We need our own nucleic acid spin column with a 2 mL collection tube. It's the throwaway kind that catches DNA or RNA out of a salty lysate, gets washed with ethanol and gives the sample up in water. Our kit customers are molecular biology labs, and buying these in is eating our margin. Plan on 10 million sets a year at about 8 US cents a set, packed.

It should take 650 µL at a time and elute in as little as 50 µL. The waste from one full load mustn't touch the outlet, even in a rotor that holds tubes at 45°. The fastest bench centrifuges reach 17,900 x g, and someone will spin a clogged column filled to the top at that speed. The tube hangs by its top in the usual 11.0 mm rotor and rack holes, and rotor lids leave room for 55 mm in total with the column in and shut. For elution the column moves to any ordinary 1.5 mL tube, whose mouths run from 8.8 to 9.3 mm. Some labs pull the liquid through on a vacuum manifold instead, so it also has to push onto female Luer ports (6% taper, 4.27 to 4.315 mm at the mouth).

It sees guanidine salts, ethanol and water, from a 4 °C cold room to 70 °C elution water. Nothing may leach into the sample. It has to shut tight, with nothing loose that can be lost or swapped between samples. A gloved thumb should open it with 15 N or less and shut it with 30 N or less. People need to write a sample number on both the column and the tube. Labs pay to burn this waste, so keep an empty set under 2 g.

**Design reasoning**

**What the spin does to it**

The centrifuge sets the loads. A column filled up to its lid's plug holds about 0.8 g of liquid, and at 17,900 x g that weighs 0.0008 × 17,900 × 9.81 = 140 N. If the membrane is clogged, all of it stands on whatever holds the membrane up. The 1.5 mL tubes set the width: nothing on the inserted part may exceed 8.8 mm. The waste sets the length, because every millimetre the column reaches into its tube is taken from the room below the outlet.

**Column inside the tube**

Standing the column on top of its tube would keep the outlet far from the waste. But a 31 mm column on a 42 mm tube is 73 mm tall, and I have 55. So the column hangs inside the tube by a shoulder, 25.9 mm deep, and the set is 47.4 mm tall when shut. The same 10.8 mm shoulder rests on the rim of a 1.5 mL tube.

The barrel tapers from 8.65 mm at the shoulder to 8.3 mm at the foot. Its bore runs from 7.0 to 7.4 mm, so the wall is about 0.65 mm. The chamber holds 812 µL up to the closed lid's plug. With 1 mm walls it would hold about 680 µL, which leaves hardly any headroom over a 650 µL load.

Liquid entering the tube has to push air out. Four slim ribs, 8.8 mm across, run down the top 4.5 mm of the barrel and keep it from lying along the tube's wall. Four grooves, 0.5 wide and 0.25 deep, cross the shoulder and give 0.5 mm² of vent. Without them the shoulder would sit flat on the rim and air could be trapped.

The spout is a 6% cone from 4.2 to 4.37 mm, and it wedges 1.5 to 2.2 mm deep in the given ports. A standard Luer cone is 7.5 mm long and mine is 3.2. Upright, 650 µL of waste stands 3.6 mm below the tip, so the extra 4.3 mm would dip into it.

**Holding the membrane**

I use three bought discs of glass microfibre, 6.7 mm across and 0.4 thick. Their volume is 35.3 mm² × 1.2 mm = 42 µL, so 50 µL of water can wet them all. Glass paper is weak, and laid straight on a drained seat it would be pushed into the drains. A bought disc of sintered UHMW-PE, 0.45 mm thick, goes under it.

The seat is a ledge 0.45 mm wide plus twelve ribs with their tops in the same plane: eight wedges and the four arms of a cross over the throat. The drains between neighbouring ribs are 0.4 mm wide. The full load puts 140 N / 35.3 mm² = 4 MPa on the disc. A 0.3 mm disc would bend at 6 to 7 MPa over the ribs' edges, and porous PE fails somewhere between 5 and 8. Bending stress falls with the square of the thickness, so at 0.45 mm it is at most 7 × (0.3 / 0.45)² = 3.1 MPa. A still thicker support would be stronger, but it would hold back more of a 50 µL elution.

The rim of the stack has to be clamped, or liquid slips round the edge. Glue could leach. Welding adds a station and a process to control, which the 8 cents argue against. I press in a ring, 7.1 mm in a 7.0 mm bore. A 45° step in the bore, down to 6.7 mm, stops it where it has squeezed the 1.65 mm stack to 1.45. The step sets the pinch, not the press. Spinning only pushes the ring further onto the step.

**A lid that cannot be lost**

A separate lid means another tool, 10 million more parts to feed, and something to swap between samples. I mould the lid on a strap in the same shot as the column. That settles the material too: the strap is 0.4 mm thick and bends into a loop of 0.7 mm mean radius, so its outer skin stretches 0.2 / 0.7 = 29%. Polypropylene takes that as a permanent set, while a brittle clear plastic such as polystyrene would crack. Clear medical PP also stands ethanol, guanidine salts and 70 °C water, so all the moulded pieces use it.

The lid's hollow plug carries a bead of 8.7 mm. It rides down a 4° ramp, snaps under an 8.52 mm lip and seals in an 8.6 mm bore. The plug's wall thins from 0.4 to 0.3 mm at the tip so that the bead gives. With 0.6 to 0.5 mm, I estimate that a lid with high friction would take 21 N to open and 34 to shut. Wall and bead together are now 0.44 mm thick instead of 0.64, and the forces fall at least in proportion: 21 × 0.44 / 0.64 = 14 N and 34 × 0.44 / 0.64 = 23 N. A smaller bead would ease both too, but give up sealing interference. A tab reaches 2.8 mm past the flange for the thumb, and a shallow dish on top takes the sample number.

**The tube**

The tube is 10.8 mm under its rim, or 10.84 over the writing patch, in an 11.0 hole. The 12.8 mm rim carries it. The wall is 0.7 to 0.76 mm. A 1 mm wall would add about 0.3 g and take the set up to the 2 g limit, and it would shrink the mouth to the width of the column's ribs.

The tube holds 2.6 mL to the brim, but what counts is the room below the spout: about 880 µL upright. At 45° the liquid's surface climbs 1.8 mm at the spout's edge, which costs 1.8 × 63 = 113 µL and leaves about 760. For that reason the draft is only 0.3° inside and 0.4° outside. One degree would cut the 45° figure to about 650, with nothing to spare.

**Moulding at 10 million a year**

The column, ring and tube are injection moulded in multi-cavity tools.

- **Column with lid:** it is moulded lying open. Ribs and grooves lie in the line of draw, and the bore is tapered except where it grips the ring. The lip (0.9%) and the bead (2.9%) are small enough to strip off the steel, provided the pin inside the plug draws back first.
- **Ring:** three lugs inside give the ejector pins somewhere to push. The gate sits in a pit in one lug's end.
- **Tube:** it is gated at the dome so that melt runs evenly round the long core. The gate's stub is sunk in a dimple. A low bead inside the mouth keeps the tube on the core as the cavity opens, and later centres the column's ribs. The writing patch runs out at the rim, so it draws without a slide.

**Order of assembly**

Stand the column spout down with its lid open. Push in the support disc, lay the three membranes on it, and press the ring to its step while watching the force. Inspect the stack, fold the lid over and press it shut. Add a tube and bag the set.

**Check against the brief**

- **650 µL load:** met, 812 µL.
- **Waste clear of the outlet:** met, about 760 µL at 45°.
- **50 µL elution:** the volume wets the membrane; the yield is to be tested, and the support disc's thickness may cost some of it.
- **17,900 x g, moulded pieces:** met by calculation. The barrel carries the liquid and its own weight, about 215 N on 15.9 mm², or 14 MPa. The liquid's pressure also stretches its wall around the bore, at about 17 MPa just above the ring. The shoulder carries 285 N on 20 mm², also 14 MPa. The tube's rim carries 440 N on its flat underside, 22 mm² between the fillets, or 20 MPa. The two bars of the seat's cross share at most 20 N over the 2.5 mm throat; each is 0.4 mm wide and 1.5 deep, so it bends at 10 × 2.5 / 8 / 0.15 = 21 MPa. PP yields at about 33 at room temperature; it is weaker at 70 °C, but hot water comes only in small elution volumes.
- **17,900 x g, support disc:** to be tested. It bends at about 3 MPa over the ribs' edges, which even PE that fails at 5 MPa should stand. But the ribs' tops also squeeze it at 140 N / 24 mm² = 5.8 MPa, however thick it is, and may crush its pores there. PE that fails at 5 MPa would not stand that. So either the drains must narrow until the disc rests on more than 140 / 5 = 28 mm², or the disc must be bought to a crush strength above 5.8 MPa. This is the weakest point, and each lot needs a spin test.
- **11.0 mm holes:** met, with 0.16 mm of play.
- **1.5 mL tubes:** the 8.8 mm ribs fit all but the tightest mouth. There they have no play, and 0.03 mm of tool tolerance could make them bind, so they must come down to 8.77 mm; to be tried there.
- **Luer ports:** the sizes wedge over the whole range; grip and leakage are to be tested. The spout is too short to be called a standard Luer.
- **55 mm height:** met, 47.4 mm.
- **Under 2 g:** met, about 1.7 g.
- **Lid forces:** shutting is met by estimate at room temperature, 13 to 23 N against 30. Opening is not shown: 8 to 14 N against 15 is too close for an estimate, and PP is stiffer at 4 °C. The worst lid has little to spare at opening, so the forces are to be measured on moulded lids, cold ones too. If any needs more than 15 N to open, the tab must get longer.
- **Tight lid:** 0.1 mm of interference, but the plug's thin wall presses the bead less hard on its seal; leakage is to be tested.
- **Nothing loose:** met, the lid stays on its strap.
- **Writing:** the dish and the patch give the room; whether ink holds on them with ethanol about is to be tested.
- **Chemicals, temperature, leaching:** only PP, PE and glass touch the liquid, with no glue or release agent. Extracts are to be tested, and so are the strap and the snap at 4 °C. The PE disc rules out autoclaving.
- **10 million a year:** not shown; cavity counts, cycle times and the assembly rate have yet to be worked out.
- **8 cents:** not costed; before release that takes prices for moulding, discs, assembly and packing. One tool for column and lid, a press fit and bought discs serve it. Against it, the bead, lip, ring and spout need a precision tool holding about ±0.03 mm; at general moulding tolerances some lids would be loose.

design.py (build123d, millimetres) builds the pieces and their assembly, and ends with product, the parts list, where each made piece names the folder of its shop programs. Its other words: bodies: what moves as one, the first standing still; joins: how the copies of a body hold; joints: a tree, each at 0 in the pose drawn; after: joints that move first; holds_by: the pair that keeps a setting, or hand, or load; loose: taken away before the rest moves; flexible: thin and springy; stops: copies that meet at the end of a range; order: each copy with the way it comes from, and how far; show: about six seconds of the product at work; stands: false if it is held, hung or bolted down; set: formed after fitting; tube: a soft hose that may be pinched shut; flexes: a piece that bends as the hinge; yearly: how many are made in a year; spec: the ratings, loads, sizes and flows of such a product; turn: leaves its place by turning.

FILE: design.py
import math

from build123d import *


LEAD_IN = 0.5  # at both mouths
EDGE_R = 0.15
DRAFT = math.tan(math.radians(0.6))

# Collection tube: mouth at z = 0, dome up
TUBE_L = 42
TUBE_D, DOME_D = 10.8, 10.3  # for the 11.0 rotor hole of 1.5/2 mL tubes
TUBE_WALL = 0.7
RIM_D, RIM_H, RIM_FILLET = 12.8, 1.5, 0.25
TUBE_MOUTH_D, TUBE_BORE_D, TUBE_FLARE = 9.3, 9.25, 0.08  # before and past the hoop, and the lead-in's flare
HOOP_Z, HOOP_W, HOOP_RISE = 3.5, 0.6, 0.1  # a bead in the bore: it centres the column's ribs
DIMPLE_D, DIMPLE_DEPTH, GATE_D = 1.8, 0.2, 0.7
LENS_D, FLOOR_T = 2.4, 0.9  # the floor swells inward under the gate
PATCH_TOP, PATCH_FROM, PATCH_ARC = 21.5, -78, 100
PATCH_RISE = 0.04
TUBE_X, TUBE_Y = -20.6, 4.8

# Column: spout's tip at z = 0, hinge toward +x
# The spout is only the wide end of a Luer cone, not the standard's 7.5; it wedges in female mouths of 4.24 to 4.34
SPOUT_D, LUER_TAPER = 4.2, 0.06
SPOUT_L, SPOUT_CHAMFER = 3.2, 0.3
SPOUT_BORE, THROAT_D, THROAT_Z = 2.6, 2.5, 3.6
FOOT_D, FOOT_Z = 8.3, 4.6
BARREL_D, SHOULDER_Z = 8.65, 25.9
COLLAR_D = 10.8  # rests on the rim of its tube, or of a 1.5 mL tube
FLANGE_D, FLANGE_H, TOP_Z = 12.8, 1.2, 30.1
SEAT_D, SEAT_Z = 6.7, 5.1
RING_BORE_D = 7  # steps in to the seat's bore, and the step stops the ring
LEDGE = 0.45  # backs the ring's whole foot
BORE_D, MOUTH_D, MOUTH_DEPTH = 7.4, 8.6, 3
ENTRY_D, RAMP_D = 9.2, 8.75  # the mouth's lead-in, from which a 4 degree ramp runs down to the lip
LIP_D, LIP_DEPTH, LIP_FLANK = MOUTH_D - 0.08, 2, 0.4  # the plug's bead snaps in under it
CROSS_W, DRAIN_W, RIB_NOSE_R = 0.4, 0.4, 0.1  # the seat's ribs, and the drains that the frit spans
RIBS, RIB_L, RIB_W, RIB_RAMP = 4, 4.5, 0.45, 0.8
RIBS_D = 8.8  # slips in its own tube, and in a 1.5 mL tube's mouth of about 9
VENT_W, VENT_DEPTH = 0.5, 0.25  # grooves under the shoulder
PIP_D, PIP_RISE, PIP_Z = 0.7, 0.08, 26.7

# Cap and strap, shut
CAP_T = 1.2
TAB_REACH, TAB_R = 9.2, 4.4
DISH_D, DISH_DEPTH = 8.6, 0.1
PLUG_L = 2.8
PLUG_D = 8.45  # at the neck, which clears the lip
PLUG_WALL, PLUG_TIP_WALL = 0.4, 0.3  # thinner at the tip, so that the bead gives to a thumb
BEAD_D, BEAD_DEPTH, BEAD_W = MOUTH_D + 0.1, 2.5, 0.2  # seals by its interference
STRAP_W, STRAP_T, STRAP_REACH, LOOP_D = 3.8, 0.4, 11, 1.8
ROOT_T, ROOT_L = 0.6, 3.2  # the strap thickens toward both ends
STRAP_Z = TOP_Z - LOOP_D / 2  # underside of the lower leg
LOOP_X = STRAP_REACH - LOOP_D / 2
LOOP_L = math.pi * (LOOP_D - STRAP_T) / 2  # the loop, laid flat
FOLD = Axis((LOOP_X + LOOP_L / 2, 0, TOP_Z), (0, 1, 0))  # half a turn about it lays the cap open, as moulded

# Filter stack and ring
FRIT_T = 0.45
DISCS, DISC_T = 3, 0.4
PINCH = 0.2  # the ring is pressed to this depth into the stack; all the layers give, though only the top one is drawn so
RING_D, RING_H, RING_WALL, RING_CHAMFER = RING_BORE_D + 0.1, 2.4, 0.6, 0.2
LUGS, LUG_D, LUG_R = 3, 1, 2.8
PIT_D, PIT_DEPTH = 0.7, 0.12  # sinks the gate's scar in a lug's end
RING_Z = SEAT_Z + FRIT_T + DISCS * DISC_T - PINCH

ON_BASE = (Align.CENTER, Align.CENTER, Align.MIN)
HANGING = (Align.CENTER, Align.CENTER, Align.MAX)


def make_tube():
    dome_r = DOME_D / 2
    dome_z = TUBE_L - math.sqrt(dome_r**2 - (DIMPLE_D / 2) ** 2)
    inside_r = dome_r - TUBE_WALL
    rim_root = (TUBE_D / 2, RIM_H)
    with BuildPart() as tube:
        with BuildSketch(Plane.XZ) as section:
            with BuildLine():
                hoop = SagittaArc((TUBE_BORE_D / 2, HOOP_Z - HOOP_W / 2), (TUBE_BORE_D / 2, HOOP_Z + HOOP_W / 2), HOOP_RISE)
                wall = Polyline(
                    hoop @ 0, (TUBE_MOUTH_D / 2, LEAD_IN), (TUBE_MOUTH_D / 2 + TUBE_FLARE, 0), (RIM_D / 2, 0),
                    (RIM_D / 2, RIM_H), rim_root, (dome_r, dome_z))
                RadiusArc(wall @ 1, (DIMPLE_D / 2, TUBE_L), -dome_r)
                gate = Polyline((DIMPLE_D / 2, TUBE_L), (DIMPLE_D / 2 - DIMPLE_DEPTH, TUBE_L - DIMPLE_DEPTH),
                                (0, TUBE_L - DIMPLE_DEPTH), (0, TUBE_L - DIMPLE_DEPTH - FLOOR_T))
                inside = CenterArc((0, dome_z), inside_r, 0, math.degrees(math.acos(LENS_D / 2 / inside_r)))
                TangentArc(gate @ 1, inside @ 1, tangent=(1, 0))
                Line(inside @ 0, hoop @ 1)
            make_face()
            fillet(section.vertices().group_by(Axis.X)[-1], EDGE_R)
            fillet(section.vertices().sort_by_distance(rim_root)[0], RIM_FILLET)
            fillet(section.vertices().sort_by_distance(inside @ 1)[0], LENS_D / 2)
        revolve()
        # The gate's stub, sunk in the dimple
        with Locations((0, 0, TUBE_L - DIMPLE_DEPTH)):
            Cylinder(GATE_D / 2, DIMPLE_DEPTH, align=ON_BASE)
        # Writing patch: it runs out at the rim, so that it draws
        top_r = TUBE_D / 2 - (TUBE_D / 2 - dome_r) * (PATCH_TOP - RIM_H) / (dome_z - RIM_H)
        with BuildSketch(Plane.XZ.rotated((0, 0, PATCH_FROM))):
            Polygon((dome_r, RIM_H), (TUBE_D / 2 + PATCH_RISE, RIM_H), (top_r + PATCH_RISE, PATCH_TOP),
                    (dome_r, PATCH_TOP), align=None)
        revolve(revolution_arc=PATCH_ARC)
    return tube.part


def make_bore():
    """The room inside the column, from the spout's tip to the mouth. It is straight only where it grips the ring."""
    ledge_r = SEAT_D / 2 - LEDGE
    step = (RING_BORE_D - SEAT_D) / 2  # at 45 degrees, as the ring's chamfer is
    with BuildPart() as bore:
        with BuildSketch(Plane.XZ) as section:
            Polygon(
                (0, 0), (SPOUT_BORE / 2, 0), (THROAT_D / 2, THROAT_Z), (ledge_r - EDGE_R, SEAT_Z - LEDGE), (ledge_r, SEAT_Z),
                (SEAT_D / 2 - DRAFT * (RING_Z - SEAT_Z), SEAT_Z), (SEAT_D / 2, RING_Z),
                (RING_BORE_D / 2, RING_Z + step), (RING_BORE_D / 2, RING_Z + RING_H), (BORE_D / 2, SHOULDER_Z + LEAD_IN),
                (MOUTH_D / 2 - DRAFT * (MOUTH_DEPTH - LIP_DEPTH - LIP_FLANK), TOP_Z - MOUTH_DEPTH),
                (MOUTH_D / 2, TOP_Z - LIP_DEPTH - LIP_FLANK), (LIP_D / 2, TOP_Z - LIP_DEPTH),
                (RAMP_D / 2, TOP_Z - LEAD_IN), (ENTRY_D / 2, TOP_Z), (0, TOP_Z), align=None)
            fillet([v for v in section.vertices() if SHOULDER_Z < v.Y < TOP_Z - BEAD_DEPTH], 2 * EDGE_R)
        revolve()
        # Twelve seat ribs carry the frit: eight wedges, and a cross over the throat. The liquid drains between them
        with BuildSketch(Plane.XY.offset(SEAT_Z)) as ribs:
            Circle(SEAT_D / 2)
            with PolarLocations(0, 2, angular_range=180):
                Rectangle(SEAT_D, CROSS_W + 2 * DRAIN_W, mode=Mode.SUBTRACT)
                Rectangle(SEAT_D, DRAIN_W, rotation=45, mode=Mode.SUBTRACT)
            fillet(ribs.vertices().group_by(SortBy.DISTANCE)[0], RIB_NOSE_R)
            with PolarLocations(0, 2, angular_range=180):
                Rectangle(SEAT_D, CROSS_W)
        extrude(amount=THROAT_Z - SEAT_Z, taper=-0.5, mode=Mode.SUBTRACT)
    return bore.part


def make_leg(length):
    """The strap's lower leg, from inside the flange out to x = length. The upper leg is its mirror image."""
    root_x = FLANGE_D / 2
    with BuildPart() as leg:
        with BuildSketch(Plane.XZ):
            with Locations((0, STRAP_Z)):
                Polygon((COLLAR_D / 2, 0), (length, 0), (length, STRAP_T), (root_x + ROOT_L, STRAP_T),
                        (root_x, ROOT_T), (COLLAR_D / 2, ROOT_T), align=None)
        extrude(amount=STRAP_W / 2, both=True)
    return leg.part


def make_column():
    flange_z = TOP_Z - FLANGE_H
    shoulder_edge = (COLLAR_D / 2, SHOULDER_Z)  # stays square: the spin's load needs the whole shoulder
    with BuildPart() as column:
        with BuildSketch(Plane.XZ) as section:
            Polygon(
                (0, 0), (SPOUT_D / 2 - SPOUT_CHAMFER, 0), (SPOUT_D / 2, SPOUT_CHAMFER),
                ((SPOUT_D + LUER_TAPER * (SPOUT_L - SPOUT_CHAMFER)) / 2, SPOUT_L), (FOOT_D / 2, FOOT_Z),
                (BARREL_D / 2, SHOULDER_Z), shoulder_edge, (COLLAR_D / 2 + DRAFT * (flange_z - SHOULDER_Z), flange_z),
                (FLANGE_D / 2, flange_z), (FLANGE_D / 2, TOP_Z), (0, TOP_Z), align=None)
            fillet([v for v in section.vertices() if v.X > 0 and v.Y > SPOUT_L / 2 and v.distance_to(shoulder_edge) > EDGE_R], EDGE_R)
        revolve()
        add(make_bore(), mode=Mode.SUBTRACT)
        # Ribs ramp out of the barrel and keep it off the tube's wall; grooves between them let the air out under the shoulder
        rib_r = RIB_W / 2 - DRAFT * (RIB_L - RIB_RAMP)
        with Locations((0, 0, SHOULDER_Z - RIB_L + RIB_RAMP)):
            with PolarLocations((RIBS_D - RIB_W) / 2, RIBS, start_angle=180 / RIBS):
                Cone(rib_r, RIB_W / 2, RIB_L - RIB_RAMP, align=ON_BASE)
                Cone(RIB_W / 4, rib_r, RIB_RAMP, align=HANGING)
        with BuildSketch(Plane.XY.offset(SHOULDER_Z + VENT_DEPTH)):
            with PolarLocations(BARREL_D / 2, RIBS):
                Rectangle((FLANGE_D - BARREL_D) / 2, VENT_W, align=(Align.MIN, Align.CENTER))
        extrude(amount=-2 * VENT_DEPTH, mode=Mode.SUBTRACT)
        with Locations(Plane.XZ.offset(COLLAR_D / 2).location * Pos(0, PIP_Z)):
            Cone(PIP_D / 2 + PIP_RISE, PIP_D / 2 - PIP_RISE, 2 * PIP_RISE)
        add(make_leg(LOOP_X))
    return column.part


def make_cap(shut=True):
    """The cap with the strap's upper leg and loop, which are one moulding with the column. Not shut: the strap lies flat."""
    bead_z, tip_z = TOP_Z - BEAD_DEPTH, TOP_Z - PLUG_L
    tab_x = TAB_R - TAB_REACH
    flank = math.degrees(math.acos((FLANGE_D / 2 - TAB_R) / tab_x))
    with BuildPart() as cap:
        # Plate with its thumb tab and a shallow dish to write in
        with BuildSketch(Plane.XY.offset(TOP_Z)):
            with BuildLine():
                back = CenterArc((0, 0), FLANGE_D / 2, -flank, 2 * flank)
                tab = CenterArc((tab_x, 0), TAB_R, flank, 360 - 2 * flank)
                Line(back @ 1, tab @ 0)
                Line(tab @ 1, back @ 0)
            make_face()
        extrude(amount=CAP_T)
        fillet(cap.edges().filter_by(Plane.XY), EDGE_R)
        with Locations((0, 0, TOP_Z + CAP_T - DISH_DEPTH)):
            Cone(DISH_D / 2 - 4 * DISH_DEPTH, DISH_D / 2, DISH_DEPTH, align=ON_BASE, mode=Mode.SUBTRACT)
        # Hollow plug: lead-in, sealing bead, neck, and a root that flares within the mouth's lead-in
        with BuildSketch(Plane.XZ):
            Polygon(
                (PLUG_D / 2 - PLUG_WALL, TOP_Z), (PLUG_D / 2 - PLUG_TIP_WALL, tip_z), (PLUG_D / 2, tip_z),
                (BEAD_D / 2, bead_z - BEAD_W / 2), (BEAD_D / 2, bead_z + BEAD_W / 2), (PLUG_D / 2, TOP_Z - LIP_DEPTH),
                (PLUG_D / 2, TOP_Z - LEAD_IN), (BEAD_D / 2, TOP_Z), align=None)
        revolve()
        # Strap
        mirror(make_leg(LOOP_X if shut else LOOP_X + LOOP_L), about=Plane.XY.offset(TOP_Z))
        if shut:
            with BuildSketch(Plane.XZ):
                with Locations((LOOP_X, TOP_Z)):
                    Circle(LOOP_D / 2)
                    Circle(LOOP_D / 2 - STRAP_T, mode=Mode.SUBTRACT)
                split(bisect_by=Plane.YZ.offset(LOOP_X))
            extrude(amount=STRAP_W / 2, both=True)
    return cap.part


def make_ring():
    bore_r, taper = RING_D / 2 - RING_WALL, DRAFT * RING_H
    with BuildPart() as ring:
        Cylinder(RING_D / 2, RING_H, align=ON_BASE)
        chamfer(ring.edges().filter_by(GeomType.CIRCLE), RING_CHAMFER)
        Cone(bore_r, bore_r - taper, RING_H, align=ON_BASE, mode=Mode.SUBTRACT)
        # Lugs, on which the ejector pins push
        with PolarLocations(LUG_R, LUGS):
            Cone(LUG_D / 2 - taper, LUG_D / 2, RING_H, align=ON_BASE)
        with Locations((LUG_R, 0, RING_H)):
            Cone(PIT_D / 2 - PIT_DEPTH, PIT_D / 2, PIT_DEPTH, align=HANGING, mode=Mode.SUBTRACT)
    return ring.part


def make_frit():
    with BuildPart() as frit:
        Cylinder(SEAT_D / 2, FRIT_T, align=ON_BASE)
    return frit.part


def make_membrane():
    with BuildPart() as membrane:
        Cylinder(SEAT_D / 2, DISC_T, align=ON_BASE)
    return membrane.part


if __name__ == "__main__":
    assembly = Compound(children=[
        Location() * make_column(),  # Column-1
        Location() * make_cap(),  # Cap-1
        Location((0, 0, SEAT_Z)) * make_frit(),  # Frit-1
        *[Location((0, 0, SEAT_Z + FRIT_T + i * DISC_T)) * make_membrane() for i in range(DISCS)],  # Membrane
        Location((0, 0, RING_Z)) * make_ring(),  # Ring-1
        Location((TUBE_X, TUBE_Y, 0)) * make_tube(),  # Tube-1
    ])

SWING_Z = -2
NEST = SHOULDER_Z - 2 * SWING_Z
OPEN, AJAR, REST = 180, 12, 100  # as moulded; the plug is in the mouth, its bead still free; where the strap lies once it has been folded
LUER_MOUTH = 4.29  # a female Luer's middle size
WEDGED = SPOUT_CHAMFER + (LUER_MOUTH - SPOUT_D) / LUER_TAPER  # how deep the spout first grips in it
HINGE = {"at": [LOOP_X, 0, TOP_Z], "axis": [0, 1, 0]}
PLUG = ["Cap-1", "Column-1"]
STACK = ["Frit-1", *[f"Membrane-{i + 1}" for i in range(DISCS)], "Ring-1"]
ON_TUBE = {"grip": "Tube-1", "at": [TUBE_X, TUBE_Y - TUBE_D / 2, TUBE_L / 4], "hold": "Column-1", "source": "worked"}
ON_RIM = {"grip": "Tube-1", "at": [TUBE_X, TUBE_Y - RIM_D / 2, RIM_H / 2], "source": "worked"}
ON_COLLAR = {"grip": "Column-1", "at": [0, COLLAR_D / 2, PIP_Z + 1], "source": "estimated from usual values"}
TAB = [1 - TAB_REACH, 0, TOP_Z]
ON_CAP = {"joint": "lid", "grip": "Cap-1", "hold": "Column-1", "by": [PLUG], "source": "worked"}

product = {
    "name": "Nucleic acid spin column with 2 mL collection tube",
    "yearly": 10_000_000,
    "pieces": {
        # Column and Cap are one moulding, unbroken through the strap. They are listed apart so that the cap can swing
        "Column": {"folder": "column", "material": "PP medical", "finish": "clear"},
        # Only its strap and plug flex; it is "set" by being folded shut once the ring is in
        "Cap": {"folder": "cap", "material": "PP medical", "finish": "clear", "flexible": True, "set": True},
        "Ring": {"folder": "ring", "material": "PP medical", "finish": "clear"},
        "Tube": {"folder": "tube", "material": "PP medical", "finish": "clear"},
        "Frit": {"bought": "porous sintered UHMW-PE frit disc 6.7 x 0.45", "material": "UHMW-PE", "finish": "white plastic", "grams": 0.01},
        "Membrane": {"bought": "silica membrane disc 6.7 x 0.4, 1 micron pores", "material": "glass microfibre felt", "finish": "#c4c4c4 felt", "grams": 0.003},
    },
    "bodies": {"column": ["Column-1", *STACK], "cap": ["Cap-1"], "tube": ["Tube-1"]},
    "joins": [["Ring-1", "Column-1", "press"]],
    "joints": [
        {"name": "lid", "type": "hinge", "on": "column", "moves": "cap", **HINGE, "range": [0, OPEN], "flexes": "Cap-1", "holds_by": PLUG},
        # Nothing guides the tube: a hand turns it upright and lowers the column into it, down to the shoulder
        {"name": "nest", "type": "turn-slide", "on": "column", "moves": "tube", "at": [TUBE_X / 2, TUBE_Y / 2, SWING_Z],
         "axis": [0, 0, 1], "about": [-TUBE_Y, TUBE_X, 0], "range": {"slide": [0, NEST], "turn": [0, 180]}, "loose": True,
         "after": {"nest.turn": 180}},
    ],
    "stops": [{"joint": "lid", "at": 0, "between": PLUG}],
    "stands": False,  # in use, a hand, rack or rotor holds it
    "order": [
        {"put": ["Column-1"]},
        *[{"put": [copy], "from": [0, 0, 1], "travel": TOP_Z} for copy in STACK],
        # The cap hangs open on the column from the start, and is only folded over here
        {"put": ["Cap-1"], "turn": {**HINGE, "angle": OPEN}, "from": [0, 0, 1], "travel": 10},
        {"put": ["Tube-1"], "from": [0, 0, 1], "travel": TUBE_L},
    ],
    "show": [
        {"move": {"nest.turn": 180}, "seconds": 1.2}, {"move": {"nest.slide": NEST}, "seconds": 1.2},
        {"move": {"lid": OPEN}, "seconds": 1.4}, {"move": {"lid": 0}, "seconds": 1.4}, {"move": {"nest.slide": 0}, "seconds": 1},
    ],
    "spec": {
        "mates": [["Tube-1", "tube 2"]],
        "wetted": ["Column-1", "Cap-1", "Tube-1", *STACK], "meets": ["water", "ethanol"],  # and guanidine salts
        "range_c": [4, 70], "rcf": 17900, "grams": 1.8,
        # One path from mouth to spout, through the stack's pores; given as the open lengths above and below it
        "flows": [{"of": "water", "in": [0, 0, SHOULDER_Z], "out": [0, 0, RING_Z + RING_H / 2]},
                  {"of": "water", "in": [CROSS_W + DRAIN_W / 2, CROSS_W + DRAIN_W / 2, FOOT_Z], "out": [0, 0, SPOUT_CHAMFER]}],
        "loads": [{"on": "Frit-1", "newtons": 140, "way": [0, 0, -1]}],  # 0.8 mL at 17,900 x g
        "acts": [
            {"act": "turn the tube upright", "joint": "nest.turn", "from": 0, "to": 180, **ON_TUBE, "by": [], "curve": [[0, 0.01], [180, 0.01]]},
            {"act": "nest column and tube", "joint": "nest.slide", "from": 0, "to": NEST, **ON_TUBE, "by": [["Tube-1", "Column-1"]],
             "curve": [[0, 0.01], [NEST, 0.02]]},
            {"act": "snap cap open", "from": 0, "to": AJAR, **ON_CAP, "at": TAB,
             "curve": [[0, 0], [0.5, 5.5], [2, 10], [4, 5.5], [8, 2], [10.5, -0.25], [AJAR, -0.25]]},
            {"act": "swing the cap back", "from": AJAR, "to": OPEN, **ON_CAP, "at": TAB, "by": ["strap's springback"],
             "curve": [[AJAR, -0.25], [REST, 0], [OPEN, 0.25]]},
            {"act": "fold the cap over", "from": OPEN, "to": AJAR, **ON_CAP, "at": [0, 0, TOP_Z + CAP_T], "by": ["strap's springback"],
             "curve": [[OPEN, -0.4], [REST, 0], [AJAR, 0.45]]},
            {"act": "snap cap close", "from": AJAR, "to": 0, **ON_CAP, "at": [0, 0, TOP_Z + CAP_T],
             "curve": [[AJAR, 0.45], [10, 2], [3, 17], [1.2, 5], [0.3, 8], [0, 17]]},
            {"act": "tube from hole", "mate": "tube 1.5 hole", "from": 0, "to": TUBE_L - RIM_H, **ON_RIM, "by": [],
             "curve": [[0, 0.03], [TUBE_L - RIM_H, 0.02]]},
            {"act": "lift the column out of its tube", "joint": "nest.slide", "from": NEST, "to": 0, **ON_TUBE, "by": [["Tube-1", "Column-1"]],
             "curve": [[NEST, 0.02], [0, 0.01]]},
            {"act": "luer slip", "mate": "luer female", "from": 0, "to": WEDGED + 0.5, **ON_COLLAR, "by": ["taper in the manifold's port"],
             "curve": [[0, 0], [WEDGED, 0.1], [WEDGED + 0.5, 18]]},
            {"act": "hang the column in a clean tube", "mate": "tube 1.5", "from": 0, "to": SHOULDER_Z, **ON_COLLAR,
             "by": ["ribs in that tube's mouth"], "curve": [[0, 0], [SHOULDER_Z - RIB_L, 0.05], [SHOULDER_Z, 0.5]]},
        ],
    },
}
